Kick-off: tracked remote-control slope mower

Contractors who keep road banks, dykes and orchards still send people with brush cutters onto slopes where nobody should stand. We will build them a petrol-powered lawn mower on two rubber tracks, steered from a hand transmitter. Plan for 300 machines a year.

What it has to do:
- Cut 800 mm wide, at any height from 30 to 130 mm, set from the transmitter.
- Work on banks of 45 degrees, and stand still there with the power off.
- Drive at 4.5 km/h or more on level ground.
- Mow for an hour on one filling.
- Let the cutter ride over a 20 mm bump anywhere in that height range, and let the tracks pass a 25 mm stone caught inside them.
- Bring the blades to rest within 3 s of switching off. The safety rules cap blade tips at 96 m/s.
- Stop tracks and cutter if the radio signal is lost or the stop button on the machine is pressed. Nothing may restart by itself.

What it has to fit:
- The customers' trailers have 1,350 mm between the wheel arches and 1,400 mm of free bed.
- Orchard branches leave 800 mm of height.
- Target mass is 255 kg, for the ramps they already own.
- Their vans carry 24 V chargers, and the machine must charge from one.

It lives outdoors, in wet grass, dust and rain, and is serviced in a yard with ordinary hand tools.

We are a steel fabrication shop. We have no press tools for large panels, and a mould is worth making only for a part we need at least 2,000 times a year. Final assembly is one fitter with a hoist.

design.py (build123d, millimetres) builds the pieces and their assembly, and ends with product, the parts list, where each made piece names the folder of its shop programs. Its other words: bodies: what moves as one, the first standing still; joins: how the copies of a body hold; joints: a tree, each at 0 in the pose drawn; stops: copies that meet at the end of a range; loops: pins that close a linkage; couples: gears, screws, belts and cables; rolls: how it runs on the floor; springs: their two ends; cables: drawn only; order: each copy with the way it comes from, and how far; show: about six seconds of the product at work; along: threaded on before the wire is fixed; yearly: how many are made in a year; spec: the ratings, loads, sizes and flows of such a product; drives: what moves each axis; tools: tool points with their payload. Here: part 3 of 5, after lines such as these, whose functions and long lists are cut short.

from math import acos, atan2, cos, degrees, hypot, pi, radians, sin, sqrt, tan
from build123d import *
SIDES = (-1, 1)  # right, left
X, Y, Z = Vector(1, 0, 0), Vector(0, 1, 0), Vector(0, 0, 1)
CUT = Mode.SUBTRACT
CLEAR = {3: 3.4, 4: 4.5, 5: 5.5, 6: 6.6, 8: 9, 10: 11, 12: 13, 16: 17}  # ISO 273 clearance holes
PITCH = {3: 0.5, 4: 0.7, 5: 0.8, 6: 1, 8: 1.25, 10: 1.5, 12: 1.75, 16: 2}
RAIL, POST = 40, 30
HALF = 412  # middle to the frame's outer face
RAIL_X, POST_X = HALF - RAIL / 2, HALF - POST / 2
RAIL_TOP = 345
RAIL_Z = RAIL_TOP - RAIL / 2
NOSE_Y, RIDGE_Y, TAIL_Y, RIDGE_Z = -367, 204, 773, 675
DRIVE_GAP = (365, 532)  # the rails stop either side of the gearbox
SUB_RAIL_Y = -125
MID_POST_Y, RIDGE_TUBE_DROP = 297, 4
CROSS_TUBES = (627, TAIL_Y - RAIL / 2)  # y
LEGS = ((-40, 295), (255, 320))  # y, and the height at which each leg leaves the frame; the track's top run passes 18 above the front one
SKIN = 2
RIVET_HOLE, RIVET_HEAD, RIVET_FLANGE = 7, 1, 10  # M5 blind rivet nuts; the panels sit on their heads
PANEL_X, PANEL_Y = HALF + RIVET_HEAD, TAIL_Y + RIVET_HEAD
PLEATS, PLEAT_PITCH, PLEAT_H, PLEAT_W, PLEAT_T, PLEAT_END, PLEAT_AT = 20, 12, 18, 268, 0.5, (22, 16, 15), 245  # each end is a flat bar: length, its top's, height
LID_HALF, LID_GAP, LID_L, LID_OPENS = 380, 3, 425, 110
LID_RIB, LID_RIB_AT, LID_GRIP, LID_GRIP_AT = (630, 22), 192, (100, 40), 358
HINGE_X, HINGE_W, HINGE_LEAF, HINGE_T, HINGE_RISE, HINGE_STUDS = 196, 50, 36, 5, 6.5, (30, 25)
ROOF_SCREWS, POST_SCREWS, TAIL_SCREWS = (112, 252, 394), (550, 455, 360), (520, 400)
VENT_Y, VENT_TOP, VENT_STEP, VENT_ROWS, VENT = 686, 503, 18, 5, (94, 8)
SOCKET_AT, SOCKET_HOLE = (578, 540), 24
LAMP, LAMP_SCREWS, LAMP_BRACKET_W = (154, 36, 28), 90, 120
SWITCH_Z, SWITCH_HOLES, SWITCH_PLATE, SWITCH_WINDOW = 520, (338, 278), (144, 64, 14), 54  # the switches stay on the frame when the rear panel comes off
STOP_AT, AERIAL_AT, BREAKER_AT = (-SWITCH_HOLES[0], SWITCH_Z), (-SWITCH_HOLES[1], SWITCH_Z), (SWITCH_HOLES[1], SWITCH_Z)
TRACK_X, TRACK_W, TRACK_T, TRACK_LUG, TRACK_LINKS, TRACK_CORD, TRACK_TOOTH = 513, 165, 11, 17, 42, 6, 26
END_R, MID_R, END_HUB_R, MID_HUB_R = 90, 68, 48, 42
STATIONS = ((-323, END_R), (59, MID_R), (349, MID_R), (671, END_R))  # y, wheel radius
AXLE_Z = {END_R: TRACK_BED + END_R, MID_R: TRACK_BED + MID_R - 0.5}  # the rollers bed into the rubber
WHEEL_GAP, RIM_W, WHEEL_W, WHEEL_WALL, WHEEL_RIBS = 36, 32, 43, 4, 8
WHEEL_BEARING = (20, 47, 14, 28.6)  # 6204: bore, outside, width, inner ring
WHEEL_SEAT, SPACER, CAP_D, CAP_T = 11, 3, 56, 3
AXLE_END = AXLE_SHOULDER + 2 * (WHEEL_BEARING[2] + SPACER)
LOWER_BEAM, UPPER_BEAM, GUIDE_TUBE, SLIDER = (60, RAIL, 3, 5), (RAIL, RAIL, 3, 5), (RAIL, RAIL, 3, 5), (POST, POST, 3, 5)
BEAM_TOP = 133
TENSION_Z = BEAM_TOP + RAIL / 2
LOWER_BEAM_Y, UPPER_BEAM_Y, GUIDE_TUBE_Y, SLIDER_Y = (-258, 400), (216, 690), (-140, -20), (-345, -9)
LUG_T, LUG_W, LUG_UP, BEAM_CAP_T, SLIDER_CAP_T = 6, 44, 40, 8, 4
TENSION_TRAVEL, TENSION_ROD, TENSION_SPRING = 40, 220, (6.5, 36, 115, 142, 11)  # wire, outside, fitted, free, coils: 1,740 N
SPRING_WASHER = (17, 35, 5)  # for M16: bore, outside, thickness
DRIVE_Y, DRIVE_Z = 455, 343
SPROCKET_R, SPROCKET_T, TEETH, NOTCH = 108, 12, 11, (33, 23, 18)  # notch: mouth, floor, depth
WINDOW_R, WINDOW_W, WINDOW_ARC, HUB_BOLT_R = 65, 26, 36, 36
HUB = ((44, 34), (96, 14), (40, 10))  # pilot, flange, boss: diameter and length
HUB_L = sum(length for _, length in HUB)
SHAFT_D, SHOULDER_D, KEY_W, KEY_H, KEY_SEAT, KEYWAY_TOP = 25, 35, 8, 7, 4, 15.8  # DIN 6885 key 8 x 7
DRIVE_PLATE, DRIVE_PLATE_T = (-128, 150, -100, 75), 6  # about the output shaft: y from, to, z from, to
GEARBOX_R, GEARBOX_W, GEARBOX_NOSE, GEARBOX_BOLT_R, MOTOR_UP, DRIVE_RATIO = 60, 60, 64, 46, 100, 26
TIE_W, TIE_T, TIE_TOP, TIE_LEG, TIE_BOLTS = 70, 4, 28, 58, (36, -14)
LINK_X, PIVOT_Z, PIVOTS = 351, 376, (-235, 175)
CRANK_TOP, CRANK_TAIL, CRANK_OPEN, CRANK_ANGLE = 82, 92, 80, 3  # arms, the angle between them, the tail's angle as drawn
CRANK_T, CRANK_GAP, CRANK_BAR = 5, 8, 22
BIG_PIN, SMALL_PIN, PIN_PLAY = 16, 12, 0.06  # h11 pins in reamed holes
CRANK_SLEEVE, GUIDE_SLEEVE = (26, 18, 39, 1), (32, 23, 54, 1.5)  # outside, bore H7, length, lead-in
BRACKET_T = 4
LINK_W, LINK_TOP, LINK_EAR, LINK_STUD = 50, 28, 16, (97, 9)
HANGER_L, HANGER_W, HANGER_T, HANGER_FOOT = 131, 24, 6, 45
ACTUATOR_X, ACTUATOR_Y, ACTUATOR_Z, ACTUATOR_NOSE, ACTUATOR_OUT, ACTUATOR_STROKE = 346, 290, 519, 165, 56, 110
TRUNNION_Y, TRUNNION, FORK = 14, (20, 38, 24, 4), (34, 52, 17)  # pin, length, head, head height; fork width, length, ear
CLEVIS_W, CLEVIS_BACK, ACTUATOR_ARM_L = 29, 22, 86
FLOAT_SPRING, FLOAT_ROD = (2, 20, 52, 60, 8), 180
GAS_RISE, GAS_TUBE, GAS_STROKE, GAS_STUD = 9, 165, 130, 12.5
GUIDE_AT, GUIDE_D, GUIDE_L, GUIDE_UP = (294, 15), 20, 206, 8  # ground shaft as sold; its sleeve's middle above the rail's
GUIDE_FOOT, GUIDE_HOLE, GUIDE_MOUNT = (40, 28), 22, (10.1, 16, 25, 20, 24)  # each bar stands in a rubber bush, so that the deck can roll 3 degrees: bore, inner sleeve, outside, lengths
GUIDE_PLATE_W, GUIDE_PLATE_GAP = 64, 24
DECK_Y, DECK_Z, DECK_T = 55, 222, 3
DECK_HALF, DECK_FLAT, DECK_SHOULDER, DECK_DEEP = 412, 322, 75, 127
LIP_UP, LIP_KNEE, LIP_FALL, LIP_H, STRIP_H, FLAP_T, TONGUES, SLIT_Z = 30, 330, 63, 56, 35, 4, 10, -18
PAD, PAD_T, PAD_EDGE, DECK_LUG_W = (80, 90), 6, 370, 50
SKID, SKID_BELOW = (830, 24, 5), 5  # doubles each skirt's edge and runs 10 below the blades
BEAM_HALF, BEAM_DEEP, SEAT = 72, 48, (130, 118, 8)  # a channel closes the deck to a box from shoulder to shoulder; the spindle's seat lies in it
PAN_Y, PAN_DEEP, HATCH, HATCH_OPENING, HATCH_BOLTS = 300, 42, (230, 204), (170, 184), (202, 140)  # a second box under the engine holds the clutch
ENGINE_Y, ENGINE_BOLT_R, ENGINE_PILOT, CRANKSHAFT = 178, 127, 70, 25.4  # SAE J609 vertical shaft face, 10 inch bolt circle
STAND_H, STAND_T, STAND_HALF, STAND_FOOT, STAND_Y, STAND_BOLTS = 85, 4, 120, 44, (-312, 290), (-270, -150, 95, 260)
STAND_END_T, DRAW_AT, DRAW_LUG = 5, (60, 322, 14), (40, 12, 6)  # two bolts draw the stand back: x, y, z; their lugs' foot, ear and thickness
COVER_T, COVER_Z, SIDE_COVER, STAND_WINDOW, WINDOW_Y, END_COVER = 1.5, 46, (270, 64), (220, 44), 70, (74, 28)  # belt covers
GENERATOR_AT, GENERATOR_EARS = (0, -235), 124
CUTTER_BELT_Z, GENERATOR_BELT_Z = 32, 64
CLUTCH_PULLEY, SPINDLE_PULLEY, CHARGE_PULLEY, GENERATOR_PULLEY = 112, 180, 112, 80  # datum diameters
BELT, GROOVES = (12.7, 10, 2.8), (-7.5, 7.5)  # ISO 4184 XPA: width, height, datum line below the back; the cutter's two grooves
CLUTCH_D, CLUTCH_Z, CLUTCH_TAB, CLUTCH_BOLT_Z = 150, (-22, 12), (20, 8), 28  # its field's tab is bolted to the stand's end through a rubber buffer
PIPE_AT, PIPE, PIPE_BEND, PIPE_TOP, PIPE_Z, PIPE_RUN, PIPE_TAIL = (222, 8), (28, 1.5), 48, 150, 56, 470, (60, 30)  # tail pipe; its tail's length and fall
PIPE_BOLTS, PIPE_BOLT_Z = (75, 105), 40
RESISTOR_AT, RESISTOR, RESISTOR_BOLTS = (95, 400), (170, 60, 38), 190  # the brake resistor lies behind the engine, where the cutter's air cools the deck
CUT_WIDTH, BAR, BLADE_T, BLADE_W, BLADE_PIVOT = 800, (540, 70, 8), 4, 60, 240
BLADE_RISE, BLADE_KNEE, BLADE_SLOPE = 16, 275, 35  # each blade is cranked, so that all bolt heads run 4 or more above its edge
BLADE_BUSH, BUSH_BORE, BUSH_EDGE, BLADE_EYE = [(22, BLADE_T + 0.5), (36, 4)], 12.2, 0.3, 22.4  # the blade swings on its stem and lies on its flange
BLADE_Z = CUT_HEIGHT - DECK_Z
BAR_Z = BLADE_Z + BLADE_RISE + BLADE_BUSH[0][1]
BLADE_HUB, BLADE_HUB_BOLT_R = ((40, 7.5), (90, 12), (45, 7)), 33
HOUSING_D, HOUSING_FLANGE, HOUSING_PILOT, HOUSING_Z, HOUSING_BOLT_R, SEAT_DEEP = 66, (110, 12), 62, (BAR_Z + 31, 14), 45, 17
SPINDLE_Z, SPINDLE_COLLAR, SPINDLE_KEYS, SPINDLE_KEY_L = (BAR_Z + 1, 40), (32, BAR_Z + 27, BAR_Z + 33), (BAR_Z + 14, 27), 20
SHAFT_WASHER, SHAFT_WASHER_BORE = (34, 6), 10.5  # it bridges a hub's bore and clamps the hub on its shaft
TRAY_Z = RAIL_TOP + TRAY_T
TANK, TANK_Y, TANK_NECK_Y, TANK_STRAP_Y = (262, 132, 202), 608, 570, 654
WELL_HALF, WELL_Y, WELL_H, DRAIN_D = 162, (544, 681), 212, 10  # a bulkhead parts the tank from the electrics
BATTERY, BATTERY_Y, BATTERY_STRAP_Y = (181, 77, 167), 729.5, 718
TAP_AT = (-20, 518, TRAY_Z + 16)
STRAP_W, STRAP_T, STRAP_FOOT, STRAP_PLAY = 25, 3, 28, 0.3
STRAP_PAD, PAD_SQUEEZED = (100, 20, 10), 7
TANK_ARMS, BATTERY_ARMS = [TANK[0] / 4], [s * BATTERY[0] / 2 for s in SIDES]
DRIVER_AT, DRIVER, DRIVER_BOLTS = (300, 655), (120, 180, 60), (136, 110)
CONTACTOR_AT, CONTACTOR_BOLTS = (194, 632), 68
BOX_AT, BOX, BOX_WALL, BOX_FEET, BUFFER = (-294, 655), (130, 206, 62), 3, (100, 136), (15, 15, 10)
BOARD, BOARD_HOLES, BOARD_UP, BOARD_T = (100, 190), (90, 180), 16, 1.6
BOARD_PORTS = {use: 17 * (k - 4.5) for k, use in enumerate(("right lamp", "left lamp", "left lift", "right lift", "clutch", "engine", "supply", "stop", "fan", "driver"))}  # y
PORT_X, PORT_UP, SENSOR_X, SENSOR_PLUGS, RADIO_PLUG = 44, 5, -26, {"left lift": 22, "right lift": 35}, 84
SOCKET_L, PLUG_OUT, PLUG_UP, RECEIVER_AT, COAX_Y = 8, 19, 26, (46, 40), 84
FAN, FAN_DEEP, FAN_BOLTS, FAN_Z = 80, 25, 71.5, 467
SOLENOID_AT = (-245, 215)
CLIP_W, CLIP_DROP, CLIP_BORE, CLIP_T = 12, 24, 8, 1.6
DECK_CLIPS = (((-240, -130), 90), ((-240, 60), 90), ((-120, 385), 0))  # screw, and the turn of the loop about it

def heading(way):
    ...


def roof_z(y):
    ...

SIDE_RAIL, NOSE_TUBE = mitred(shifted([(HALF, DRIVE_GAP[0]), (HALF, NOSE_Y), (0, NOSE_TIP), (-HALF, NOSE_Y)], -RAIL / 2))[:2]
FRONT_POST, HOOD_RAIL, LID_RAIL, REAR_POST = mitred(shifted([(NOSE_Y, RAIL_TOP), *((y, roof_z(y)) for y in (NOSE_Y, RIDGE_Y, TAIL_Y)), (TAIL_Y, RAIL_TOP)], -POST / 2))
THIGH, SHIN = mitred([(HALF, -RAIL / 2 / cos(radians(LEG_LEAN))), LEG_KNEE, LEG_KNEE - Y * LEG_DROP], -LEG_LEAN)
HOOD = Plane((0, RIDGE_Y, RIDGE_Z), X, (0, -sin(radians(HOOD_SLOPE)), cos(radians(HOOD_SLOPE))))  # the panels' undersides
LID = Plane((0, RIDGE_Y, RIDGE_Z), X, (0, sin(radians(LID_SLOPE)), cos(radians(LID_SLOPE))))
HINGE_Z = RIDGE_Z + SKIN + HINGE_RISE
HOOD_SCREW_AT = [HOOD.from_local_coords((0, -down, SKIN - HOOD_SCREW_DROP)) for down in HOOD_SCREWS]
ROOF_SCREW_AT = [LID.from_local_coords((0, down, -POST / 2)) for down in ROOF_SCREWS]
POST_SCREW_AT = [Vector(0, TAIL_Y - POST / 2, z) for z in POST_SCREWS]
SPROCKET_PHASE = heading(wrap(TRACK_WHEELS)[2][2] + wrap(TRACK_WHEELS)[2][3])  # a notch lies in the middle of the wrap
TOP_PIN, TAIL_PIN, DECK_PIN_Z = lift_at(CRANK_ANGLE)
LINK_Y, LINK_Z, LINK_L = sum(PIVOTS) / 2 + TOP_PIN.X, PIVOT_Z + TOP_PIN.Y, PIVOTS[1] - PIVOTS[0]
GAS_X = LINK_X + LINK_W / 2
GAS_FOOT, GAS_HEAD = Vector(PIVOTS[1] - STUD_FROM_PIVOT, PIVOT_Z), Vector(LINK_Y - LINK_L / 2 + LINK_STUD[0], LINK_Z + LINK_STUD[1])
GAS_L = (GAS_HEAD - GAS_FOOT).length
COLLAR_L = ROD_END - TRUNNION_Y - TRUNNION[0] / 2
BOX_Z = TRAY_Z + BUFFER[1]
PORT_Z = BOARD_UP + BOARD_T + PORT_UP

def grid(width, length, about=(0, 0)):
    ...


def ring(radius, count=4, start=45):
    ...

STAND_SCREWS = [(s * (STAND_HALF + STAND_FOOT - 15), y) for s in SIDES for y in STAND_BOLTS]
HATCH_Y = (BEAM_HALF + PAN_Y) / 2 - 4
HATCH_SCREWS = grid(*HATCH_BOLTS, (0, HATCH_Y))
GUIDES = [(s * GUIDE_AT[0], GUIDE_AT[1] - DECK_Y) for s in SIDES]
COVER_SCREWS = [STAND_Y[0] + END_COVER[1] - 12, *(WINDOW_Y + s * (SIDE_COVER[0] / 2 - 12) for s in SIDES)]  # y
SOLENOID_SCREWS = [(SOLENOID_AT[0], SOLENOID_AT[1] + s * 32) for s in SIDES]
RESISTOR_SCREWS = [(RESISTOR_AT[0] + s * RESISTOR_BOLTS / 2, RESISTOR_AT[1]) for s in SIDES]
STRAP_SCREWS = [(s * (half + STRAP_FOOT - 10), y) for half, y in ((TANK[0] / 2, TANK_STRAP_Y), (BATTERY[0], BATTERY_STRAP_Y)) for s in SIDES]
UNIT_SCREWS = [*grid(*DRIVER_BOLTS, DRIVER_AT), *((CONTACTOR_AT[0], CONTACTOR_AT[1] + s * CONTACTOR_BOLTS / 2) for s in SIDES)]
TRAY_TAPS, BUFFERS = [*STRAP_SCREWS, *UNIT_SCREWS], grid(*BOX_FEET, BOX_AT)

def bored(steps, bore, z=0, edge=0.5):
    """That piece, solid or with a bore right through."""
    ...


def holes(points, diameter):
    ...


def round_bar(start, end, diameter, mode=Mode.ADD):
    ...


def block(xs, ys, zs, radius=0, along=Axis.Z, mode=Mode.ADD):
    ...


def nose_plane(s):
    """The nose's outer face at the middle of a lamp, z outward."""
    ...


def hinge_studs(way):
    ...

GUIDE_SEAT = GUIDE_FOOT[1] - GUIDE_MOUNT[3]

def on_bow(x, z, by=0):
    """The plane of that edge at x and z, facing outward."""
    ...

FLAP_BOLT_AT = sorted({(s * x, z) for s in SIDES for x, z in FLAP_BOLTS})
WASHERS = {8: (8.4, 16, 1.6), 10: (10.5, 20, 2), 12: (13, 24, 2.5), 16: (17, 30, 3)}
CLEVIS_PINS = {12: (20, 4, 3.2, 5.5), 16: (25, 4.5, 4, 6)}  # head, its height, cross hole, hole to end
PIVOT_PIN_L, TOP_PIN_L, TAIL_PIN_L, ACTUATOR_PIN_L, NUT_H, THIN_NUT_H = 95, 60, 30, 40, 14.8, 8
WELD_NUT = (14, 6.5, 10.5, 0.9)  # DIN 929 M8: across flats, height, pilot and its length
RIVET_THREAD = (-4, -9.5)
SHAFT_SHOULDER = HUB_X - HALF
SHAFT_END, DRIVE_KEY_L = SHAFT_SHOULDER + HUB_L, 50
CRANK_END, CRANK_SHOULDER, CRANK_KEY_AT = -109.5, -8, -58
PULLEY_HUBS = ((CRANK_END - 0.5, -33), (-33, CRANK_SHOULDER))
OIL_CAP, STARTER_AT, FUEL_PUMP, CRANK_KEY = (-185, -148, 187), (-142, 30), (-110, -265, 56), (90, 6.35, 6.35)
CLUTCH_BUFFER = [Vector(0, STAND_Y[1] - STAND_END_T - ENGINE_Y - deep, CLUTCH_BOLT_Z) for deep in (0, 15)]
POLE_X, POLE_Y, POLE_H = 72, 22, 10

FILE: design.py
def make_motor_driver():
    width, length, height = DRIVER
    with BuildPart() as driver:
        block((-width / 2, width / 2), (-length / 2, length / 2), (0, height), 4)
        block((-width / 2 - 15, width / 2 + 15), (-DRIVER_BOLTS[1] / 2 - 12, DRIVER_BOLTS[1] / 2 + 12), (0, 3), 4)
        with Locations((0, 0, height)), GridLocations(12, 0, 9, 1):
            Box(7, length - 60, 24, mode=CUT)
        for s in SIDES:  # supply studs
            round_bar((s * 25, 75, height), (s * 25, 75, height + POLE_H), 12)
        with Locations(*grid(*DRIVER_BOLTS)):
            Hole(CLEAR[5] / 2, 4)
    return driver.part


def make_brake_resistor():
    length, width, height = RESISTOR
    with BuildPart() as resistor:
        block((-length / 2, length / 2), (-width / 2, width / 2), (0, height), 3, Axis.X)
        block((-RESISTOR_BOLTS / 2 - 8, RESISTOR_BOLTS / 2 + 8), (-20, 20), (0, 3), 4)
        with Locations(Z * height), GridLocations(0, 10, 1, 5):  # fins
            Box(length, 6, 20, mode=CUT)
        with GridLocations(RESISTOR_BOLTS, 0, 2, 1):
            Hole(CLEAR[5] / 2, 4)
    return resistor.part


def make_contactor():
    with BuildPart() as contactor:
        block((-12, 12), (-42, 42), (0, 3), 6)
        block((-22, 22), (-24, 24), (0, 70), 6)
        for s in SIDES:
            round_bar((0, s * 13, 70), (0, s * 13, 70 + POLE_H), 10)
            round_bar((0, s * CONTACTOR_BOLTS / 2, 0), (0, s * CONTACTOR_BOLTS / 2, 3), CLEAR[5], CUT)
    return contactor.part


BOX_POSTS = grid(BOX[0] - 12, BOX[1] - 12)


def make_control_box():
    width, length, height = BOX
    with BuildPart() as box:
        block((-width / 2, width / 2), (-length / 2, length / 2), (0, height), 6)
        block((BOX_WALL - width / 2, width / 2 - BOX_WALL), (BOX_WALL - length / 2, length / 2 - BOX_WALL), (BOX_WALL, height), 3, mode=CUT)
        for x, y in BOX_POSTS:
            round_bar((x, y, 0), (x, y, height), 10)
            round_bar((x, y, height - 14), (x, y, height), 4, CUT)
        for x, y in grid(*BOARD_HOLES):
            round_bar((x, y, 0), (x, y, BOARD_UP), 7)
            round_bar((x, y, BOARD_UP - 8), (x, y, BOARD_UP), 3, CUT)
        for y in (-38, 13, 64):  # posts under the terminals
            round_bar((PORT_X - 7, y, 0), (PORT_X - 7, y, BOARD_UP), 5)
        for y in BOARD_PORTS.values():  # M12 sockets, each with its own key
            round_bar((width / 2 - 1, y, PORT_Z), (width / 2 + 2, y, PORT_Z), 15)
            round_bar((width / 2, y, PORT_Z), (width / 2 + SOCKET_L, y, PORT_Z), 12)
        gland = Vector(-width / 2, COAX_Y, RECEIVER_AT[1])  # for the aerial's lead
        round_bar(gland + X, gland - X * 5, 9)
        round_bar(gland + X * 4, gland - X * 5, 3.2, CUT)
        for x, y in grid(*BOX_FEET):  # blind inserts for the buffers
            round_bar((x, y, 0), (x, y, BUFFER[2] + 2.5), 9)
            round_bar((x, y, 0), (x, y, BUFFER[2] + 1), 4, CUT)
    return box.part


def make_harness_plug():
    """An elbow about its socket's mouth, z outward; the cable leaves along +y."""
    elbow = PLUG_OUT - SOCKET_L
    with BuildPart() as plug:
        add(bored([(15, elbow + 12)], 0, -6, 1))
        round_bar(Z * elbow, (0, PLUG_UP, elbow), 11)
        round_bar(Z * -6, Z * 0, 12, CUT)
    return plug.part


def make_box_lid():
    with BuildPart() as lid:
        with BuildSketch():
            RectangleRounded(*BOX[:2], 6)
            holes(BOX_POSTS, CLEAR[4])
        extrude(amount=4)
    return lid.part


def make_receiver():
    with BuildPart() as receiver:
        block((-18, 18), (-26, 26), (0, 16), 3)
    return receiver.part


# ---- Where each copy stands. Lists over SIDES hold the right side's copies first
def at(origin, z_dir=Z, x_dir=None):
    return Plane(origin, x_dir or (Y if abs(Vector(z_dir).X) > 0.9 else X), z_dir).location


def out(s, x, y, z, way=1):
    """On side s, z outboard (or inboard), y up."""
    return at((s * x, y, z), X * s * way, Y * s * way)


def upright(x, y, z, angle=0):
    """A plate that stands along the machine: its x runs to the rear, its y up."""
    return at((x, y, z), X, Y) * Rot(0, 0, angle)


def in_plan(s, run):
    return at((s * run[0].X, run[0].Y, RAIL_Z), Z * s, (s * run[1].X, run[1].Y, 0))


def in_side(run):
    return [upright(s * POST_X, run[0].X, run[0].Y, heading(run[1])) for s in SIDES]


def in_leg(run):
    return [at((s * run[0].X, y, z + run[0].Y), Y * -s, (s * run[1].X, 0, run[1].Y)) for s in SIDES for y, z in LEGS]


def both(x, y, z):
    return [upright(s * x, y, z) for s in SIDES]


def on_deck(points, z=0, way=1):
    return [at((x, DECK_Y + y, DECK_Z + z), Z * way) for x, y in points]


def across_deck(x, y, z, way=-1):
    """A plate or bolt that stands across the deck, its z to the front or the rear."""
    return at((x, DECK_Y + y, DECK_Z + z), Y * way)


def on_engine(x=0, y=0, z=0):
    return on_deck([(x, ENGINE_Y + y)], STAND_H + z)


def on_tray(points, z=0):
    return [at((x, y, TRAY_Z + z)) for x, y in points]


def on_tail(point, z=0, way=1):
    return [at((point[0], TAIL_Y + z, point[1]), Y * way)]


def moved(places, x=0, y=0, z=0, flip=False):
    return [p * Pos(x, y, z) * Rot(180 * flip, 0, 0) for p in places]


def pattern(places, points, z=0, flip=False):
    return [p * Pos(x, y, z) * Rot(180 * flip, 0, 0) for p in places for x, y in points]


def ends(places, z):
    return [p * Rot(turn, 0, 0) * Pos(0, 0, z) for p in places for turn in (0, 180)]


def keyed(places, z, radius=SHAFT_D / 2 - KEY_SEAT):
    return [p * at((radius, 0, z), X, Y) for p in places]


def split_pins(pins, d, length):
    return moved(pins, z=CLEVIS_PINS[d][3] - length)


WHEELS = [(s, y, r, way) for s in SIDES for y, r in STATIONS for way in (1, -1)]  # side, y, radius, outer or inner
WHEEL_AT = [out(s, TRACK_X + way * WHEEL_GAP, y, AXLE_Z[r], way) for s, y, r, way in WHEELS]
BEARING_STEP = WHEEL_BEARING[2] + SPACER
DRIVES = [out(s, HALF, DRIVE_Y, DRIVE_Z) for s in SIDES]
SHAFTS = [p * Rot(0, 0, SPROCKET_PHASE if s > 0 else 180 - SPROCKET_PHASE) for s, p in zip(SIDES, DRIVES)]
MOTORS = moved(DRIVES, y=MOTOR_UP)
CRANKS = [(s, y) for s in SIDES for y in PIVOTS]
PLATE_X = (CRANK_GAP + CRANK_T) / 2
PIVOT_PINS = [out(s, HALF, y, PIVOT_Z) for s, y in CRANKS]
TOP_PINS = [out(s, LINK_X + LINK_W / 2, y + TOP_PIN.X, LINK_Z) for s, y in CRANKS]

TAIL_PINS = [out(s, LINK_X + PLATE_X + CRANK_T / 2, y + TAIL_PIN.X, PIVOT_Z + TAIL_PIN.Y) for s, y in CRANKS]
DECK_PINS = [out(s, LINK_X + PLATE_X + CRANK_T / 2, y + HANGER_FOOT, DECK_PIN_Z) for s, y in CRANKS]
ACTUATOR_PINS = [out(s, ACTUATOR_X - CLEVIS_W / 2, ACTUATOR_Y, ACTUATOR_Z, -1) for s in SIDES]
CRANK_SLEEVES = [out(s, LINK_X, y + p.X, PIVOT_Z + p.Y) for s, y in CRANKS for p in (Vector(), TOP_PIN)]
HANGER_RUN = Vector(TAIL_PIN.X - HANGER_FOOT, PIVOT_Z + TAIL_PIN.Y - DECK_PIN_Z)
ACTUATORS = [at((s * ACTUATOR_X, ACTUATOR_Y, ACTUATOR_Z)) for s in SIDES]
FLOATS = [at((s * ACTUATOR_X, TRUNNION_Y - TRUNNION[0] / 2, ACTUATOR_Z), -Y) for s in SIDES]
GAS_WAY = (GAS_HEAD - GAS_FOOT).normalized()
GAS_SPRINGS = [at((s * (GAS_X + GAS_RISE), GAS_FOOT.X, GAS_FOOT.Y), X * s, (0, GAS_WAY.X, GAS_WAY.Y)) for s in SIDES]
GUIDE_SLEEVES = [at((s * GUIDE_AT[0], GUIDE_AT[1], RAIL_Z + GUIDE_UP)) for s in SIDES]
GUIDE_SLEEVE_END = (GUIDE_MOUNT[4] - GUIDE_MOUNT[3]) / 2
TENSIONERS = [at((s * TRACK_X, SLIDER_Y[1] + SLIDER_CAP_T, TENSION_Z), Y) for s in SIDES]
BEAM_CAPS = [at((s * TRACK_X, UPPER_BEAM_Y[0], TENSION_Z), -Y) for s in SIDES]
DECK = on_deck([(0, 0)])
DECK_ENDS = [DECK[0] * Rot(0, 0, turn) for turn in (0, 180)]
BLADE_ARMS = moved(DECK_ENDS, z=BLADE_Z)
BLADE_EYES = moved(BLADE_ARMS, x=BLADE_PIVOT, z=BLADE_RISE)
GENERATOR = on_deck([GENERATOR_AT], STAND_H)
COVER_X = STAND_HALF + STAND_T
LAMPS = [nose_plane(s).location for s in SIDES]
FANS = [out(s, HALF - POST, VENT_Y, FAN_Z) for s in SIDES]
CONTROL_BOX = [at((*BOX_AT, BOX_Z))]
SOCKET = [out(-1, PANEL_X + SKIN, *SOCKET_AT)]
PLUG_Y, PLUG_X, PLUG_DROP = -18, POST_X - 2, 58
PLUGS = [at((s * PLUG_X, PLUG_Y, roof_z(PLUG_Y) - PLUG_DROP)) for s in SIDES]
PANEL_SEATS = [out(s, PANEL_X, p.Y, p.Z) for s in SIDES for p in HOOD_SCREW_AT + ROOF_SCREW_AT + POST_SCREW_AT]
TAIL_SEATS = [p for s in SIDES for z in TAIL_SCREWS for p in on_tail((s * POST_X, z), RIVET_HEAD)]
LID_RAIL_SEATS, HOOD_RAIL_SEATS = (  # for cable clips, on the rails' inner walls
    [at((s * (HALF - POST - RIVET_HEAD), p.Y, p.Z), X * -s, plane.y_dir * -s) for s in SIDES for p in points] for plane, points in ((LID, ROOF_SCREW_AT[:2]), (HOOD, HOOD_SCREW_AT[1::2])))
DECK_SEATS = [on_deck([screw])[0] * Rot(0, 0, turn) for screw, turn in DECK_CLIPS]
CLIPS = LID_RAIL_SEATS + [p * Pos(0, 0, CLIP_T) * Rot(0, 180, 0) for p in HOOD_RAIL_SEATS] + DECK_SEATS
HINGES = [at((s * HINGE_X, RIDGE_Y, HINGE_Z)) for s in SIDES]

STEEL, TUBE_STEEL, BLACK, ZINC, YELLOW_ZINC = "mild steel S235", "structural steel S355", "#17181a paint", "zinc steel", "#c9b870 paint"
PIECES, PLACES = {}, {}


def made(name, places, material=STEEL, finish=BLACK, **more):
    PIECES[name], PLACES[name] = {"folder": name.lower().replace(" ", "_"), "material": material, "finish": finish, **more}, places


def bought(name, places, what, material=None, finish=None, grams=None, **more):
    given = {"bought": what, "material": material, "finish": finish, "grams": grams, **more}
    PIECES[name], PLACES[name] = {key: value for key, value in given.items() if value}, places


def thread(d, start, end, male=False, pitch=None):
    return {"male": male, "d": d, "pitch": pitch or PITCH[d], "from": list(start), "to": list(end)}


def tapped(d, points, z0, z1):
    return [thread(d, (x, y, z0), (x, y, z1)) for x, y in points]


BARREL = [thread(22, (0, 0, -13), (0, 0, -0.5), True, 1.5)]

# Frame
made("Side rail", [in_plan(s, SIDE_RAIL) for s in SIDES])
made("Nose tube", [in_plan(s, NOSE_TUBE) for s in SIDES])
made("Sub rail", both(RAIL_X, SUB_RAIL_Y, RAIL_Z - RAIL))
made("Rear rail", both(RAIL_X, DRIVE_GAP[1], RAIL_Z))
made("Cross tube", [at((RAIL - HALF, y, RAIL_Z)) for y in CROSS_TUBES])
made("Drive plate", both(HALF + DRIVE_PLATE_T / 2, DRIVE_Y, DRIVE_Z))
made("Tray", [at((0, 0, RAIL_TOP))])
made("Bulkhead", [at((0, WELL_Y[1] + COVER_T, TRAY_Z + WELL_H / 2), -Y)])
made("Front post", in_side(FRONT_POST))
made("Hood rail", in_side(HOOD_RAIL))
made("Lid rail", in_side(LID_RAIL))
made("Rear post", in_side(REAR_POST))
made("Mid post", [upright(s * POST_X, MID_POST_Y, RAIL_TOP, 90) for s in SIDES])
made("Roof tube", [at((POST - HALF, RIDGE_Y, RIDGE_Z - RIDGE_TUBE_DROP - POST / 2)), LID.location * Pos(POST - HALF, LID_L, -POST / 2)])
made("Actuator arm", [at((s * HALF, ACTUATOR_Y + CLEVIS_BACK + POST / 2, ACTUATOR_Z), Z, X * -s) for s in SIDES])
made("Actuator lug", [upright(s * ACTUATOR_X + k * (CLEVIS_W - BRACKET_T) / 2, ACTUATOR_Y, ACTUATOR_Z, 90) for s in SIDES for k in SIDES])
made("Pivot bracket", [at((s * RAIL_X, y, RAIL_TOP), Z, X if y < 0 else -X) for s, y in CRANKS])
made("Guide plate", [at((s * GUIDE_AT[0], GUIDE_AT[1], RAIL_Z + k * (GUIDE_PLATE_GAP + BRACKET_T) / 2), Z, Y * s) for s in SIDES for k in SIDES])
made("Guide sleeve", GUIDE_SLEEVES, TUBE_STEEL)
made("Fan plate", both(HALF - POST - SKIN / 2, VENT_Y, FAN_Z))
made("Switch plate", [at((s * (HALF - POST), TAIL_Y, SWITCH_Z), -Y, X * -s) for s in SIDES])
made("Nose", [Location()])
made("Lamp bracket", moved(LAMPS, z=-SKIN, flip=True))
made("Leg brace", in_leg(THIGH))
made("Leg upright", in_leg(SHIN))
made("Lower beam", [upright(s * TRACK_X, LOWER_BEAM_Y[0], BEAM_TOP - LOWER_BEAM[0] / 2) for s in SIDES])
made("Upper beam", both(TRACK_X, UPPER_BEAM_Y[0], TENSION_Z))
made("Slider guide", both(TRACK_X, GUIDE_TUBE_Y[0], TENSION_Z), TUBE_STEEL)
made("Beam cap", BEAM_CAPS, threads=tapped(16, [(0, 0)], 0, BEAM_CAP_T))
made("Axle lug", [upright(s * TRACK_X + k * (beam + LUG_T) / 2, y, AXLE_Z[r]) for s in SIDES for (y, r), beam in zip(STATIONS[::3], (POST, RAIL)) for k in (s, -s)])
made("Axle", [out(s, TRACK_X, y, AXLE_Z[r]) for s in SIDES for y, r in STATIONS], TUBE_STEEL)

# Running gear
made("Idler slider", both(TRACK_X, SLIDER_Y[0], TENSION_Z), TUBE_STEEL)
made("Slider cap", moved(TENSIONERS, flip=True))
bought("Slide bush", [at((s * TRACK_X, y, TENSION_Z), Y * way, X * -way) for s in SIDES for y, way in zip(GUIDE_TUBE_Y, SIDES)],
       "slide bush for telescopic square tube, 40 x 40 x 3 on 30 x 30", "acetal (POM)", "black plastic", 11)
TENSION_STACK = TENSION_SPRING[2] + 2 * SPRING_WASHER[2]
THICK_WASHER = "thick washer DIN 6340 M16, 35 x 5"
bought("Tension washer", moved(TENSIONERS, z=TENSION_STACK - SPRING_WASHER[2]), THICK_WASHER, "steel", "blackened steel", 29)
made("Recoil sleeve", moved(TENSIONERS, flip=True), STEEL, ZINC)
made("Tension spring", moved(TENSIONERS, z=SPRING_WASHER[2]), "spring steel", "#9a5a3a paint")
bought("Tension nut", moved(TENSIONERS, z=TENSION_STACK), "ISO4032 M16")
bought("Tension jam nut", moved(TENSIONERS, z=TENSION_STACK + NUT_H), "ISO4035 M16")
bought("Tension lock nut", moved(BEAM_CAPS, z=BEAM_CAP_T), "ISO4032 M16")
bought("Tension rod", moved(BEAM_CAPS, flip=True), f"ROD M16x{TENSION_ROD}")
made("End wheel", [p for p, w in zip(WHEEL_AT, WHEELS) if w[2] == END_R], "PBT-GF30", "#232428 plastic")
made("Middle wheel", [p for p, w in zip(WHEEL_AT, WHEELS) if w[2] == MID_R], "PBT-GF30", "#232428 plastic")
for ring_name, grams in (("inner", 36), ("outer", 70)):  # balls and seals are drawn as part of the outer ring
    bought(f"Wheel bearing {ring_name} ring", [p * Pos(0, 0, WHEEL_SEAT + k * BEARING_STEP) for p in WHEEL_AT for k in (0, 1)], "BEARING 6204-2RS", "bearing steel 100Cr6", "steel", grams)
bought("Wheel spacer", [p * Pos(0, 0, WHEEL_SEAT + k * BEARING_STEP - SPACER) for p in WHEEL_AT for k in (1, 2)], "spacer ring 20 x 28 x 3", "steel", ZINC, 7)
made("Wheel washer", moved(WHEEL_AT, z=AXLE_END - WHEEL_GAP), finish=ZINC)
bought("Wheel bolt, thread lock", moved(WHEEL_AT, z=AXLE_END - WHEEL_GAP + CAP_T), "ISO4017 M10x20", finish=YELLOW_ZINC)
bought("Rubber track", [Pos(s * TRACK_X, 0, 0) for s in SIDES], f"rubber track {TRACK_W} x 65 x {TRACK_LINKS} with steel cords, moulded to order", "rubber NR", "#38373b rubber", 14500)

# Track drives: 1,600 W at 3,000 rpm is 5.1 N m; through 26 to 1 at 94 % it gives 124 N m at 115 rpm, 5 km/h on the track.
# 290 kg on a 45 degree bank, with 0.05 of rolling resistance, take 120 N m a side, which is within the rating; each brake holds 416 N m against 115.
GEAR_MOTOR = f"brushless gear motor 24 V 1600 W 3000 rpm with Hall encoder, 16 N m spring brake and offset gearbox {DRIVE_RATIO}:1"
bought("Gearbox case", DRIVES, GEAR_MOTOR, "aluminium", BLACK, 2600,
       threads=tapped(10, ring(GEARBOX_BOLT_R), 0, -16) + tapped(8, [(s * TIE_BOLTS[0] / 2, TIE_BOLTS[1]) for s in SIDES], -GEARBOX_W, 12.5 - GEARBOX_W))
bought("Gearbox output shaft", SHAFTS, GEAR_MOTOR, "steel", "steel", 2200, threads=[thread(16, (0, 0, SHAFT_END), (0, 0, SHAFT_END + 29), True)])
bought("Gearbox input stage", MOTORS, GEAR_MOTOR, "steel", "steel", 900)
bought("Track motor stator", MOTORS, GEAR_MOTOR, "aluminium and steel", BLACK, 4400)
bought("Track motor rotor", MOTORS, GEAR_MOTOR, "steel", "steel", 1950)
bought("Track motor brake", MOTORS, GEAR_MOTOR, "steel", "dark grey paint", 2600)
bought("Gearbox bolt, thread lock", pattern(DRIVES, ring(GEARBOX_BOLT_R), DRIVE_PLATE_T), "ISO4017 M10x20", finish=YELLOW_ZINC)
made("Drive tie", [at((0, DRIVE_Y, DRIVE_Z + TIE_TOP), -Z)])
bought("Tie bolt, thread lock", pattern(DRIVES, [(s * TIE_BOLTS[0] / 2, TIE_BOLTS[1]) for s in SIDES], -GEARBOX_W - TIE_T, True), "ISO4017 M8x16")
bought("Hub key", keyed(SHAFTS, SHAFT_SHOULDER + HUB_L / 2), f"parallel key DIN 6885 A 8 x 7 x {DRIVE_KEY_L}", "steel C45", "steel", 21)
made("Sprocket hub", moved(SHAFTS, z=SHAFT_SHOULDER), "steel C45", ZINC)
made("Sprocket", moved(SHAFTS, z=TRACK_X - HALF), "wear steel 450 HB")
bought("Sprocket bolt", pattern(SHAFTS, ring(HUB_BOLT_R), SHAFT_END - HUB[2][1]), "ISO4017 M10x40", finish=YELLOW_ZINC)
bought("Sprocket nut", pattern(SHAFTS, ring(HUB_BOLT_R), TRACK_X - HALF - SPROCKET_T / 2, True), "ISO7040 M10")
bought("Hub washer", moved(SHAFTS, z=SHAFT_END), THICK_WASHER, "steel", ZINC, 29)
bought("Castle nut", moved(SHAFTS, z=SHAFT_END + SPRING_WASHER[2]), "castle nut DIN 935 M16", "steel", YELLOW_ZINC, 38, threads=tapped(16, [(0, 0)], 0, 13))
bought("Hub split pin", moved(SHAFTS, z=SHAFT_END + 21), "split pin ISO1234 4 x 32, legs opened after fitting", "mild steel", ZINC, 3.6, set=True)

# Deck lift: the actuators' end switches stop it at 20 and 150 mm of cut; the float springs let the deck ride up on a bump
COMPOSITE = ("mild steel strip with sintered bronze and PTFE lining", "tin-plated steel")
made("Crank plate", [upright(s * LINK_X + k * PLATE_X, y, PIVOT_Z, CRANK_ANGLE) for s, y in CRANKS for k in (-s, s)])
made("Crank sleeve", CRANK_SLEEVES, TUBE_STEEL)
bought("Crank bush", ends(CRANK_SLEEVES, CRANK_SLEEVE[2] / 2), "flanged composite bush 16 x 18 x 12, flange 24", *COMPOSITE, 6.3)
made("Link", [at((s * LINK_X, LINK_Y, LINK_Z)) for s in SIDES])
made("Link lug", [upright(s * ACTUATOR_X + k * (FORK[0] - BRACKET_T) / 2, TRUNNION_Y, ACTUATOR_Z) for s in SIDES for k in SIDES])
made("Hanger", [upright(s * LINK_X, y + HANGER_FOOT + HANGER_RUN.X / 2, DECK_PIN_Z + HANGER_RUN.Y / 2, heading(HANGER_RUN)) for s, y in CRANKS])
PIN_SETS = {"Pivot": (PIVOT_PINS, BIG_PIN, PIVOT_PIN_L), "Link": (TOP_PINS, BIG_PIN, TOP_PIN_L), "Hanger": (TAIL_PINS + DECK_PINS, SMALL_PIN, TAIL_PIN_L), "Actuator": (ACTUATOR_PINS, SMALL_PIN, ACTUATOR_PIN_L)}
for use, (pins, d, length) in PIN_SETS.items():
    bought(f"{use} pin", pins, f"clevis pin ISO2341 B {d} x {length}, {CLEVIS_PINS[d][2]} mm cross hole, zinc-plated", "free-cutting steel", ZINC, round(0.0062 * d * d * (length + 10)))
    bought(f"{use} split pin", split_pins(pins, d, length), f"split pin ISO1234 {CLEVIS_PINS[d][2]} x {d + 9 - (d < 16)}, legs opened after fitting", "mild steel", ZINC, round(d**3 / 1600, 1), set=True)
    if use != "Link":
        bought(f"{use} washer", moved(pins, z=CLEVIS_PINS[d][3] + CLEVIS_PINS[d][2] / 2 + 0.3 - length), f"ISO7089 M{d}")
ACTUATOR = f"electric linear actuator 24 V, 2000 N, 10 mm/s, stroke {ACTUATOR_STROKE}, self-locking, with end switches and Hall encoder"
bought("Lift actuator housing", ACTUATORS, ACTUATOR, "aluminium and zinc", "aluminium", 620)
bought("Lift actuator motor", [p * at((0, -47, 39.5), -Y) for p in ACTUATORS], ACTUATOR, "steel", "#b5b0a0 paint", 430)
bought("Lift actuator rod", ACTUATORS, ACTUATOR, "stainless steel", "chrome", 260, threads=[thread(10, Y * -(ACTUATOR_NOSE + ACTUATOR_OUT), Y * (24 - ACTUATOR_NOSE - ACTUATOR_OUT))])
made("Trunnion", [out(s, ACTUATOR_X, TRUNNION_Y, ACTUATOR_Z) for s in SIDES], "steel C45", ZINC)
made("Rod collar", moved(FLOATS, z=-TRUNNION[0], flip=True), "free-cutting steel 11SMnPb30", ZINC)
bought("Float rod, thread lock", moved(FLOATS, z=FLOAT_ROD - TRUNNION[0] - COLLAR_L - 20), f"ROD M10x{FLOAT_ROD}")
bought("Float washer", [p * Pos(0, 0, z) for p in FLOATS for z in (0, WASHERS[10][2] + FLOAT_SPRING[2])], "ISO7089 M10")
made("Float spring", moved(FLOATS, z=WASHERS[10][2]), "stainless steel 304", "stainless steel")
bought("Float nut", moved(FLOATS, z=2 * WASHERS[10][2] + FLOAT_SPRING[2]), "ISO7040 M10")
GAS_SPRING = f"gas spring 6/15, stroke {GAS_STROKE}, length 325, 200 N, ball sockets"
bought("Gas spring tube", GAS_SPRINGS, GAS_SPRING, STEEL, "black paint", 85)
bought("Gas spring rod", GAS_SPRINGS, GAS_SPRING, "steel C35", "blackened steel", 42)
bought("Gas spring stud", pattern(GAS_SPRINGS, [(0, 0), (GAS_L, 0)], -GAS_RISE), GAS_SPRING, "steel", ZINC, 6, threads=[thread(6, (0, 0, 0), (0, 0, -GAS_STUD), True)])
bought("Gas spring nut", moved(PLACES["Gas spring stud"], z=-BRACKET_T, flip=True), "ISO7040 M6")
bought("Guide bush", ends(GUIDE_SLEEVES, GUIDE_SLEEVE[2] / 2), "flanged composite bush 20 x 23 x 21.5, flange 30", *COMPOSITE, 19)
made("Guide foot", on_deck(GUIDES), TUBE_STEEL)
bought("Guide mount", on_deck(GUIDES, GUIDE_SEAT), "rubber-metal bush 10 x 25 x 20/24", "steel and rubber NR", "blackened steel", 32)
made("Guide bar", on_deck(GUIDES, GUIDE_FOOT[1] + GUIDE_SLEEVE_END), "hardened shaft steel", "chrome")
bought("Guide bolt, thread lock", on_deck(GUIDES, GUIDE_SEAT - GUIDE_SLEEVE_END, -1), "ISO4762 M10x40")

# Deck and cutter
made("Deck", DECK)
made("Deck beam", DECK)
made("Spindle seat", moved(DECK, z=DECK_T - BEAM_DEEP))
made("Clutch pan", DECK)
bought("Weld nut", on_deck(STAND_SCREWS, -DECK_T, -1) + on_deck(HATCH_SCREWS, SKIN - PAN_DEEP), "weld nut DIN 929 M8", "mild steel", BLACK, 6, threads=tapped(8, [(0, 0)], 0, WELD_NUT[1]))
made("Hatch", on_deck([(0, HATCH_Y)], -PAN_DEEP, -1))
bought("Hatch bolt, thread lock", on_deck(HATCH_SCREWS, -PAN_DEEP - SKIN, -1), "ISO4017 M8x16")
made("Skid", both(DECK_HALF + SKID[2] / 2, DECK_Y, DECK_Z - DECK_DEEP - SKID_BELOW), TUBE_STEEL)
made("Deck lip", DECK_ENDS)
made("Flap", DECK_ENDS, "rubber", "#303032 rubber")
made("Flap strip", DECK_ENDS)
bought("Flap bolt", [p * on_bow(x, z, 2 * DECK_T + FLAP_T).location for p in DECK_ENDS for x, z in FLAP_BOLT_AT], "ISO4017 M8x25")
bought("Flap nut", moved([p * on_bow(x, z).location for p in DECK_ENDS for x, z in FLAP_BOLT_AT], flip=True), "ISO7040 M8")
made("Lug pad", [at((s * (PAD_EDGE - PAD[0] / 2), y + HANGER_FOOT, DECK_Z)) for s, y in CRANKS])
made("Deck lug", [upright(s * LINK_X + k * PLATE_X, y + HANGER_FOOT, DECK_PIN_Z) for s, y in CRANKS for k in (-s, s)])
made("Spindle housing", DECK, TUBE_STEEL, ZINC)
bought("Housing bolt, thread lock", on_deck(ring(HOUSING_BOLT_R), -BEAM_DEEP - HOUSING_FLANGE[1], -1), "ISO4017 M8x25")
for ring_name, grams in (("inner", 46), ("outer", 82)):
    bought(f"Spindle bearing {ring_name} ring", [DECK[0] * Pos(0, 0, z) for z in (SPINDLE_COLLAR[2], HOUSING_Z[1] - SEAT_DEEP)], "BEARING 6205-2RS", "bearing steel 100Cr6", "steel", grams)
made("Spindle", DECK, "steel C45", "blackened steel")
made("Spindle spacer", moved(DECK, z=sum(HOUSING_Z) / 2), TUBE_STEEL, "blackened steel")
bought("Spindle key", [p for z in SPINDLE_KEYS for p in keyed(DECK, z)], f"parallel key DIN 6885 A 8 x 7 x {SPINDLE_KEY_L}", "steel C45", "steel", 8)
made("Blade hub", moved(DECK, z=BAR_Z + 0.5), "steel C45", ZINC)
made("Blade bar", moved(DECK, z=BAR_Z), TUBE_STEEL)
bought("Bar bolt 10.9, thread lock", on_deck(ring(BLADE_HUB_BOLT_R), BAR_Z, -1), "ISO4017 M10x20")
# The blades fly out straight and swing back from a stone. They are paired within 2 g, and the rotor is balanced on an arbor before it is fitted
made("Blade", BLADE_ARMS, "alloy steel 42CrMo4", "blackened steel")
made("Blade bush", moved(BLADE_EYES, flip=True), "steel C45", "blackened steel")
bought("Blade bolt 10.9", moved(BLADE_EYES, z=-BLADE_BUSH[1][1], flip=True), "ISO4017 M12x35")
bought("Blade nut", moved(BLADE_EYES, z=BLADE_BUSH[0][1] + BAR[2]), "ISO7040 M12")
SHAFT_ENDS = [*on_deck([(0, 0)], BAR_Z + 0.5, -1), *on_deck([(0, 0)], SPINDLE_Z[1] + 1), *on_deck([(0, ENGINE_Y)], STAND_H + PULLEY_HUBS[0][0], -1)]
made("Shaft washer", SHAFT_ENDS, "steel C45", "blackened steel")
bought("Shaft bolt, thread lock", moved(SHAFT_ENDS, z=SHAFT_WASHER[1]), "ISO4017 M10x25")

# Engine and belts: 3,600 rpm through 112 to 180 turns the cutter at 2,240 rpm, 94 m/s at the tips.
# Two cogged XPA belts are rated at 15 kW on these pulleys, against 11.3; the draw bolts set them, the slots take up 36 mm of their length.
# With its coil off the clutch frees the engine and brakes the cutter: 0.17 kg m2 stop in 2 s under 19 N m at the spindle
made("Engine stand", DECK)
made("Stand end", [across_deck(0, STAND_Y[1], 0)])
bought("Stand washer", on_deck(STAND_SCREWS, STAND_T), "ISO7089 M8")
bought("Stand bolt, thread lock", moved(PLACES["Stand washer"], z=WASHERS[8][2]), "ISO4017 M8x16")
made("Draw lug", [across_deck(s * DRAW_AT[0], *DRAW_AT[1:]) for s in SIDES])
bought("Draw washer", moved(PLACES["Draw lug"], z=-DRAW_LUG[2] / 2, flip=True), "ISO7089 M8")
bought("Draw bolt", moved(PLACES["Draw washer"], z=WASHERS[8][2]), "ISO4017 M8x60")
made("Side cover", [out(s, COVER_X, DECK_Y + WINDOW_Y, DECK_Z + COVER_Z) for s in SIDES])
made("End cover", [across_deck(0, STAND_Y[0] - 2 * COVER_T, COVER_Z, 1)])
bought("Cover screw, thread lock", [out(s, COVER_X + COVER_T, DECK_Y + y, DECK_Z + COVER_Z) for s in SIDES for y in COVER_SCREWS], "ISO7380 M5x8")
ENGINE = ("vertical-shaft four-stroke petrol engine 452 cc, 11.9 kW at 3600 rpm, governor set to 3600 rpm at most without load and sealed, with automatic choke, 24 V starter motor, pulse fuel pump "
          f"and muffler with spark arrester, shaft {CRANKSHAFT} x {-CRANK_END}")
bought("Engine block", on_engine(), ENGINE, "aluminium", "#55565a paint", 16500, threads=tapped(8, ring(ENGINE_BOLT_R), 0, 26))
bought("Engine crankshaft", on_engine(), ENGINE, "steel", "steel", 8500, threads=tapped(10, [(0, 0)], CRANK_END, CRANK_END + 28))
bought("Engine cowl", on_engine(), ENGINE, "PP", "#c8201a plastic", 1100)
bought("Engine fan screen", on_engine(z=255), ENGINE, "PP", "black plastic", 250)
bought("Engine air filter", on_engine(), ENGINE, "PP", "black plastic", 600)
bought("Engine muffler", on_engine(), ENGINE, "steel", "dark grey paint", 2100)
bought("Engine starter motor", on_engine(), ENGINE, "steel", "black paint", 1900)
bought("Engine oil cap", on_engine(*OIL_CAP), ENGINE, "PA6", "#e8c020 plastic", 40)
bought("Engine bolt, thread lock", on_deck([(x, ENGINE_Y + y) for x, y in ring(ENGINE_BOLT_R)], STAND_H - STAND_T, -1), "ISO4017 M8x25")
made("Tail pipe", on_deck([PIPE_AT]), "stainless steel 304", "stainless steel")
made("Pipe bracket", [across_deck(0, STAND_Y[1] + STAND_T, 0)], "stainless steel 304", "stainless steel")
bought("Pipe washer", [across_deck(x, STAND_Y[1] + STAND_T, PIPE_BOLT_Z, 1) for x in PIPE_BOLTS], "ISO7089 M8")
bought("Pipe bolt, thread lock", moved(PLACES["Pipe washer"], z=WASHERS[8][2]), "ISO4017 M8x16")
bought("Exhaust clamp", on_deck([PIPE_AT], PIPE_TOP - 22), f"bolted exhaust pipe clamp {PIPE[0]} mm", "stainless steel", "stainless steel", 40)
bought("Crankshaft key", keyed(on_engine(), CRANK_KEY_AT, CRANKSHAFT / 2 - 3.5), f"square key 6.35 x 6.35 x {CRANK_KEY[0]}", "steel C45", "steel", 28)
CLUTCH = f"electromagnetic blade clutch 24 V 55 W, 110 N m, with 12 N m spring brake and two-groove V-pulley SPA {CLUTCH_PULLEY}, keyed bore {CRANKSHAFT}"
bought("Clutch rotor", on_deck([(0, ENGINE_Y)]), CLUTCH, "steel", ZINC, 2500)
bought("Clutch field", on_deck([(0, ENGINE_Y)]), CLUTCH, "steel and copper", ZINC, 1500, threads=[thread(8, *CLUTCH_BUFFER)])
bought("Clutch bolt, thread lock", [across_deck(0, STAND_Y[1], CLUTCH_BOLT_Z, 1)], "ISO4017 M8x16")
bought("Charge pulley", on_deck([(0, ENGINE_Y)], GENERATOR_BELT_Z), f"V-pulley SPA {CHARGE_PULLEY}, keyed bore {CRANKSHAFT}", "cast iron", "blackened steel", 870)
bought("Spindle pulley", moved(DECK, z=CUTTER_BELT_Z), f"two-groove V-pulley SPA {SPINDLE_PULLEY}, keyed bore 25", "cast iron", "blackened steel", 2900)
bought("Cutter belt", [DECK[0] * Pos(0, 0, CUTTER_BELT_Z + z) for z in GROOVES], "cogged V-belt XPA 820", "rubber", "black rubber", 90)
bought("Generator belt", moved(DECK, z=GENERATOR_BELT_Z), "cogged V-belt XPA 1132", "rubber", "black rubber", 125)
ALTERNATOR = "belt-driven generator 28 V 80 A with rectifier and charge regulator"

bought("Generator stator", GENERATOR, ALTERNATOR, "aluminium and steel", "aluminium", 3600, threads=tapped(8, [(s * GENERATOR_EARS / 2, 0) for s in SIDES], 0, 17))
bought("Generator rotor", GENERATOR, ALTERNATOR, "steel", ZINC, 2100)
bought("Generator washer", pattern(GENERATOR, [(s * GENERATOR_EARS / 2, 0) for s in SIDES], -STAND_T, True), "ISO7089 M8")
bought("Generator bolt, thread lock", moved(PLACES["Generator washer"], z=WASHERS[8][2]), "ISO4017 M8x20")
bought("Starter solenoid", on_deck([SOLENOID_AT]), "starter solenoid 24 V 150 A with slotted bracket", "steel", YELLOW_ZINC, 260)
bought("Deck screw, thread lock", on_deck(SOLENOID_SCREWS, 2) + moved(DECK_SEATS, z=CLIP_T), "ISO7380 M5x8")

# Panels
made("Hood", [HOOD.location])
made("Pleated cover", [HOOD.location * Pos(0, -PLEAT_AT, SKIN)], "PET", "#34353c plastic", flexible=True)
made("Lid", [LID.location])
made("Lid rib", [LID.location * Pos(0, LID_RIB_AT, SKIN)])
made("Side panel", both(PANEL_X + SKIN / 2, 0, 0))
made("Rear panel", [Location()])
bought("Rivet nut", moved(PANEL_SEATS + TAIL_SEATS + LID_RAIL_SEATS + HOOD_RAIL_SEATS, z=-RIVET_HEAD), "blind rivet nut M5, flat head 10 x 1, sheet 0.5-3, steel", "zinc steel", ZINC, 2,
       threads=tapped(5, [(0, 0)], *RIVET_THREAD), set=True)
bought("Panel screw, thread lock", moved(PANEL_SEATS, z=SKIN), "ISO7380 M5x12", finish=ZINC)
bought("Rear screw, thread lock", moved(TAIL_SEATS, z=SKIN), "ISO7380 M5x12", finish=ZINC)
HINGE = f"torque hinge 50 x 72 with M5 studs, 4.5 N m, stop at {LID_OPENS} degrees"
for leaf, plane, way in (("hood", HOOD, -1), ("lid", LID, 1)):
    studs = [[plane.from_local_coords((s * HINGE_STUDS[0] / 2, way * HINGE_STUDS[1], z)) - Vector(0, RIDGE_Y, HINGE_Z) for z in (SKIN, -9)] for s in SIDES]
    bought(f"Hinge {leaf} leaf", HINGES, HINGE, "zinc", "#25262a paint", 75, threads=[thread(5, *stud, True) for stud in studs])
bought("Hinge nut", pattern([HOOD.location], hinge_studs(-1), flip=True) + pattern([LID.location], hinge_studs(1), flip=True), "ISO7040 M5")

# Electrics and fuel
WORK_LAMP = "LED lamp bar 24 V 18 W, IP67"
bought("Lamp housing", LAMPS, WORK_LAMP, "aluminium", "black paint", 170, threads=tapped(5, [(s * LAMP_SCREWS / 2, 0) for s in SIDES], -LAMP[2] - 1, 10 - LAMP[2]))
bought("Lamp reflector", LAMPS, WORK_LAMP, "PC", "#e4e8e4 plastic", 25)
bought("Lamp lens", LAMPS, WORK_LAMP, "PC", "clear", 13)
bought("Lamp screw, thread lock", pattern(LAMPS, [(s * LAMP_SCREWS / 2, 0) for s in SIDES], -LAMP[2] - 1 - SKIN, True), "ISO7380 M5x10")
bought("Lamp plug", PLUGS, "keyed two-pole cable plug and socket, 6.3 mm blades", "PA6", "white plastic", 14)
bought("Cable clip", CLIPS, f"rubber-lined cable clip {CLIP_BORE} mm for an M5 screw", "steel and rubber", ZINC, 5)
bought("Clip screw, thread lock", moved(LID_RAIL_SEATS + HOOD_RAIL_SEATS, z=CLIP_T), "ISO7380 M5x12")
bought("Fan", FANS, "fan 80 x 25, 24 V 2 W", "PBT-GF30", "#55585c plastic", 80)
bought("Fan screw", pattern(FANS, grid(FAN_BOLTS, FAN_BOLTS), FAN_DEEP), "ISO7380 M4x35")
bought("Fan nut", pattern(FANS, grid(FAN_BOLTS, FAN_BOLTS), -SKIN, True), "ISO10511 M4")
bought("Charge socket", SOCKET, "charging socket 24 V 10 A, fused, with flip cap", "PA6", "#f5b800 plastic", 25, threads=BARREL)
STOP_BUTTON, BREAKER = "mushroom emergency stop button 22 mm, twist release, 2 NC contacts in one block, IP65", "two-pole main switch with 125 A and 20 A thermal breakers, 24 V"
bought("Emergency stop button", on_tail(STOP_AT), STOP_BUTTON, "PA6", "red plastic", 28, threads=BARREL)
bought("Emergency stop contacts", on_tail(STOP_AT), STOP_BUTTON, "PA6", "grey plastic", 28)
bought("Main switch knob", on_tail(BREAKER_AT), BREAKER, "PA6", "red plastic", 30, threads=BARREL)
bought("Main switch body", on_tail(BREAKER_AT), BREAKER, "PA6", "black plastic", 190)
bought("Aerial", on_tail(AERIAL_AT), "panel aerial 2.4 GHz", "ASA", "black plastic", 35, threads=BARREL)
bought("Panel nut", moved(SOCKET, z=-SKIN, flip=True) + [p for point in (STOP_AT, BREAKER_AT, AERIAL_AT) for p in on_tail(point, -SKIN, -1)], "panel nut M22 x 1.5", "PA6", "grey plastic", 4,
       threads=[thread(22, (0, 0, 0), (0, 0, 6), pitch=1.5)])
FUEL_TANK = "petrol tank 6.3 L with roll-over vent valve in the cap, weighted pick-up filter on a limp hose, and tap"
bought("Fuel tank", on_tray([(0, TANK_Y)]), FUEL_TANK, "HDPE", "#26272a plastic", 680)
bought("Fuel tank cap", on_tray([(0, TANK_NECK_Y)], TANK[2] + 22), FUEL_TANK, "HDPE", "black plastic", 30)
bought("Fuel pickup", [Pos(TAP_AT[0], TANK_Y - TANK[1] / 2 + 3, TAP_AT[2])], FUEL_TANK, "rubber NBR and brass", "black rubber", 35)
bought("Fuel tap", [Pos(*TAP_AT)], FUEL_TANK, "zinc", "zinc steel", 45)
bought("Fuel tap lever", [Pos(*TAP_AT)], FUEL_TANK, "acetal (POM)", "black plastic", 5)
made("Tank strap", on_tray([(0, TANK_STRAP_Y)]))
bought("Battery", on_tray([(s * BATTERY[0] / 2, BATTERY_Y) for s in SIDES]), "sealed AGM lead-acid starter battery 12 V 20 Ah, for charging at constant voltage", "ABS and lead", "#2c5a66 plastic", 6200)
made("Battery strap", on_tray([(0, BATTERY_STRAP_Y)]))
bought("Strap pad", on_tray([(0, TANK_STRAP_Y)], TANK[2] + PAD_SQUEEZED) + on_tray([(x, BATTERY_STRAP_Y) for x in BATTERY_ARMS], BATTERY[2] + PAD_SQUEEZED),
       "self-adhesive closed-cell foam pad 100 x 20 x 10", "foam", "black rubber", 4)
bought("Strap screw, thread lock", on_tray(STRAP_SCREWS, STRAP_T), "ISO7380 M5x10")
bought("Motor driver", on_tray([DRIVER_AT]), "two-channel brushless motor driver 24 V, 2 x 80 A, 130 A peak, supply limited to 100 A, with enable input, brake outputs and brake chopper, potted IP67",
       "aluminium", "aluminium", 1700)
bought("Brake resistor", on_deck([RESISTOR_AT]), "aluminium-clad brake resistor 0.4 ohm, 300 W, 2 kW for 60 s, with thermal switch, IP65", "aluminium", "aluminium", 750)
bought("Resistor screw, thread lock", on_deck(RESISTOR_SCREWS, 3), "ISO7380 M5x8")
bought("Contactor", on_tray([CONTACTOR_AT]), "sealed contactor 24 V 200 A, IP67", "PA6 and copper", "black plastic", 420)
bought("Tray screw, thread lock", on_tray(UNIT_SCREWS, 3), "ISO7380 M5x10")
bought("Rubber buffer", on_tray(BUFFERS), "rubber buffer mount 15 x 15 M4, two studs 10 mm", "rubber NR", "black rubber", 8,
       threads=[thread(4, Z * 0, Z * -BUFFER[2], True), thread(4, Z * BUFFER[1], Z * sum(BUFFER[1:]), True)])
ENCLOSURE = f"enclosure IP65 {BOX[0]} x {BOX[1]} x {BOX[2] + 4} with ten keyed M12 power sockets and a cable gland"
PORTS = [Vector(BOX[0] / 2 + SOCKET_L, y, PORT_Z) for y in BOARD_PORTS.values()]
bought("Control box", CONTROL_BOX, ENCLOSURE, "PC", "light grey plastic", 380,
       threads=tapped(4, BOX_POSTS, BOX[2], BOX[2] - 14) + tapped(3, grid(*BOARD_HOLES), BOARD_UP, BOARD_UP - 8) + tapped(4, grid(*BOX_FEET), 0, BUFFER[2] + 1)
       + [thread(12, p - X * 6, p, True, 1) for p in PORTS])
bought("Harness plug", [CONTROL_BOX[0] * at(p, X) for p in PORTS], "keyed M12 power plug, angled, 16 A, IP67", "PA6 and brass", "black plastic", 16, threads=[thread(12, Z * -6, Z * 0, pitch=1)])
bought("Control box lid", moved(CONTROL_BOX, z=BOX[2]), ENCLOSURE, "PC", "light grey plastic", 105)
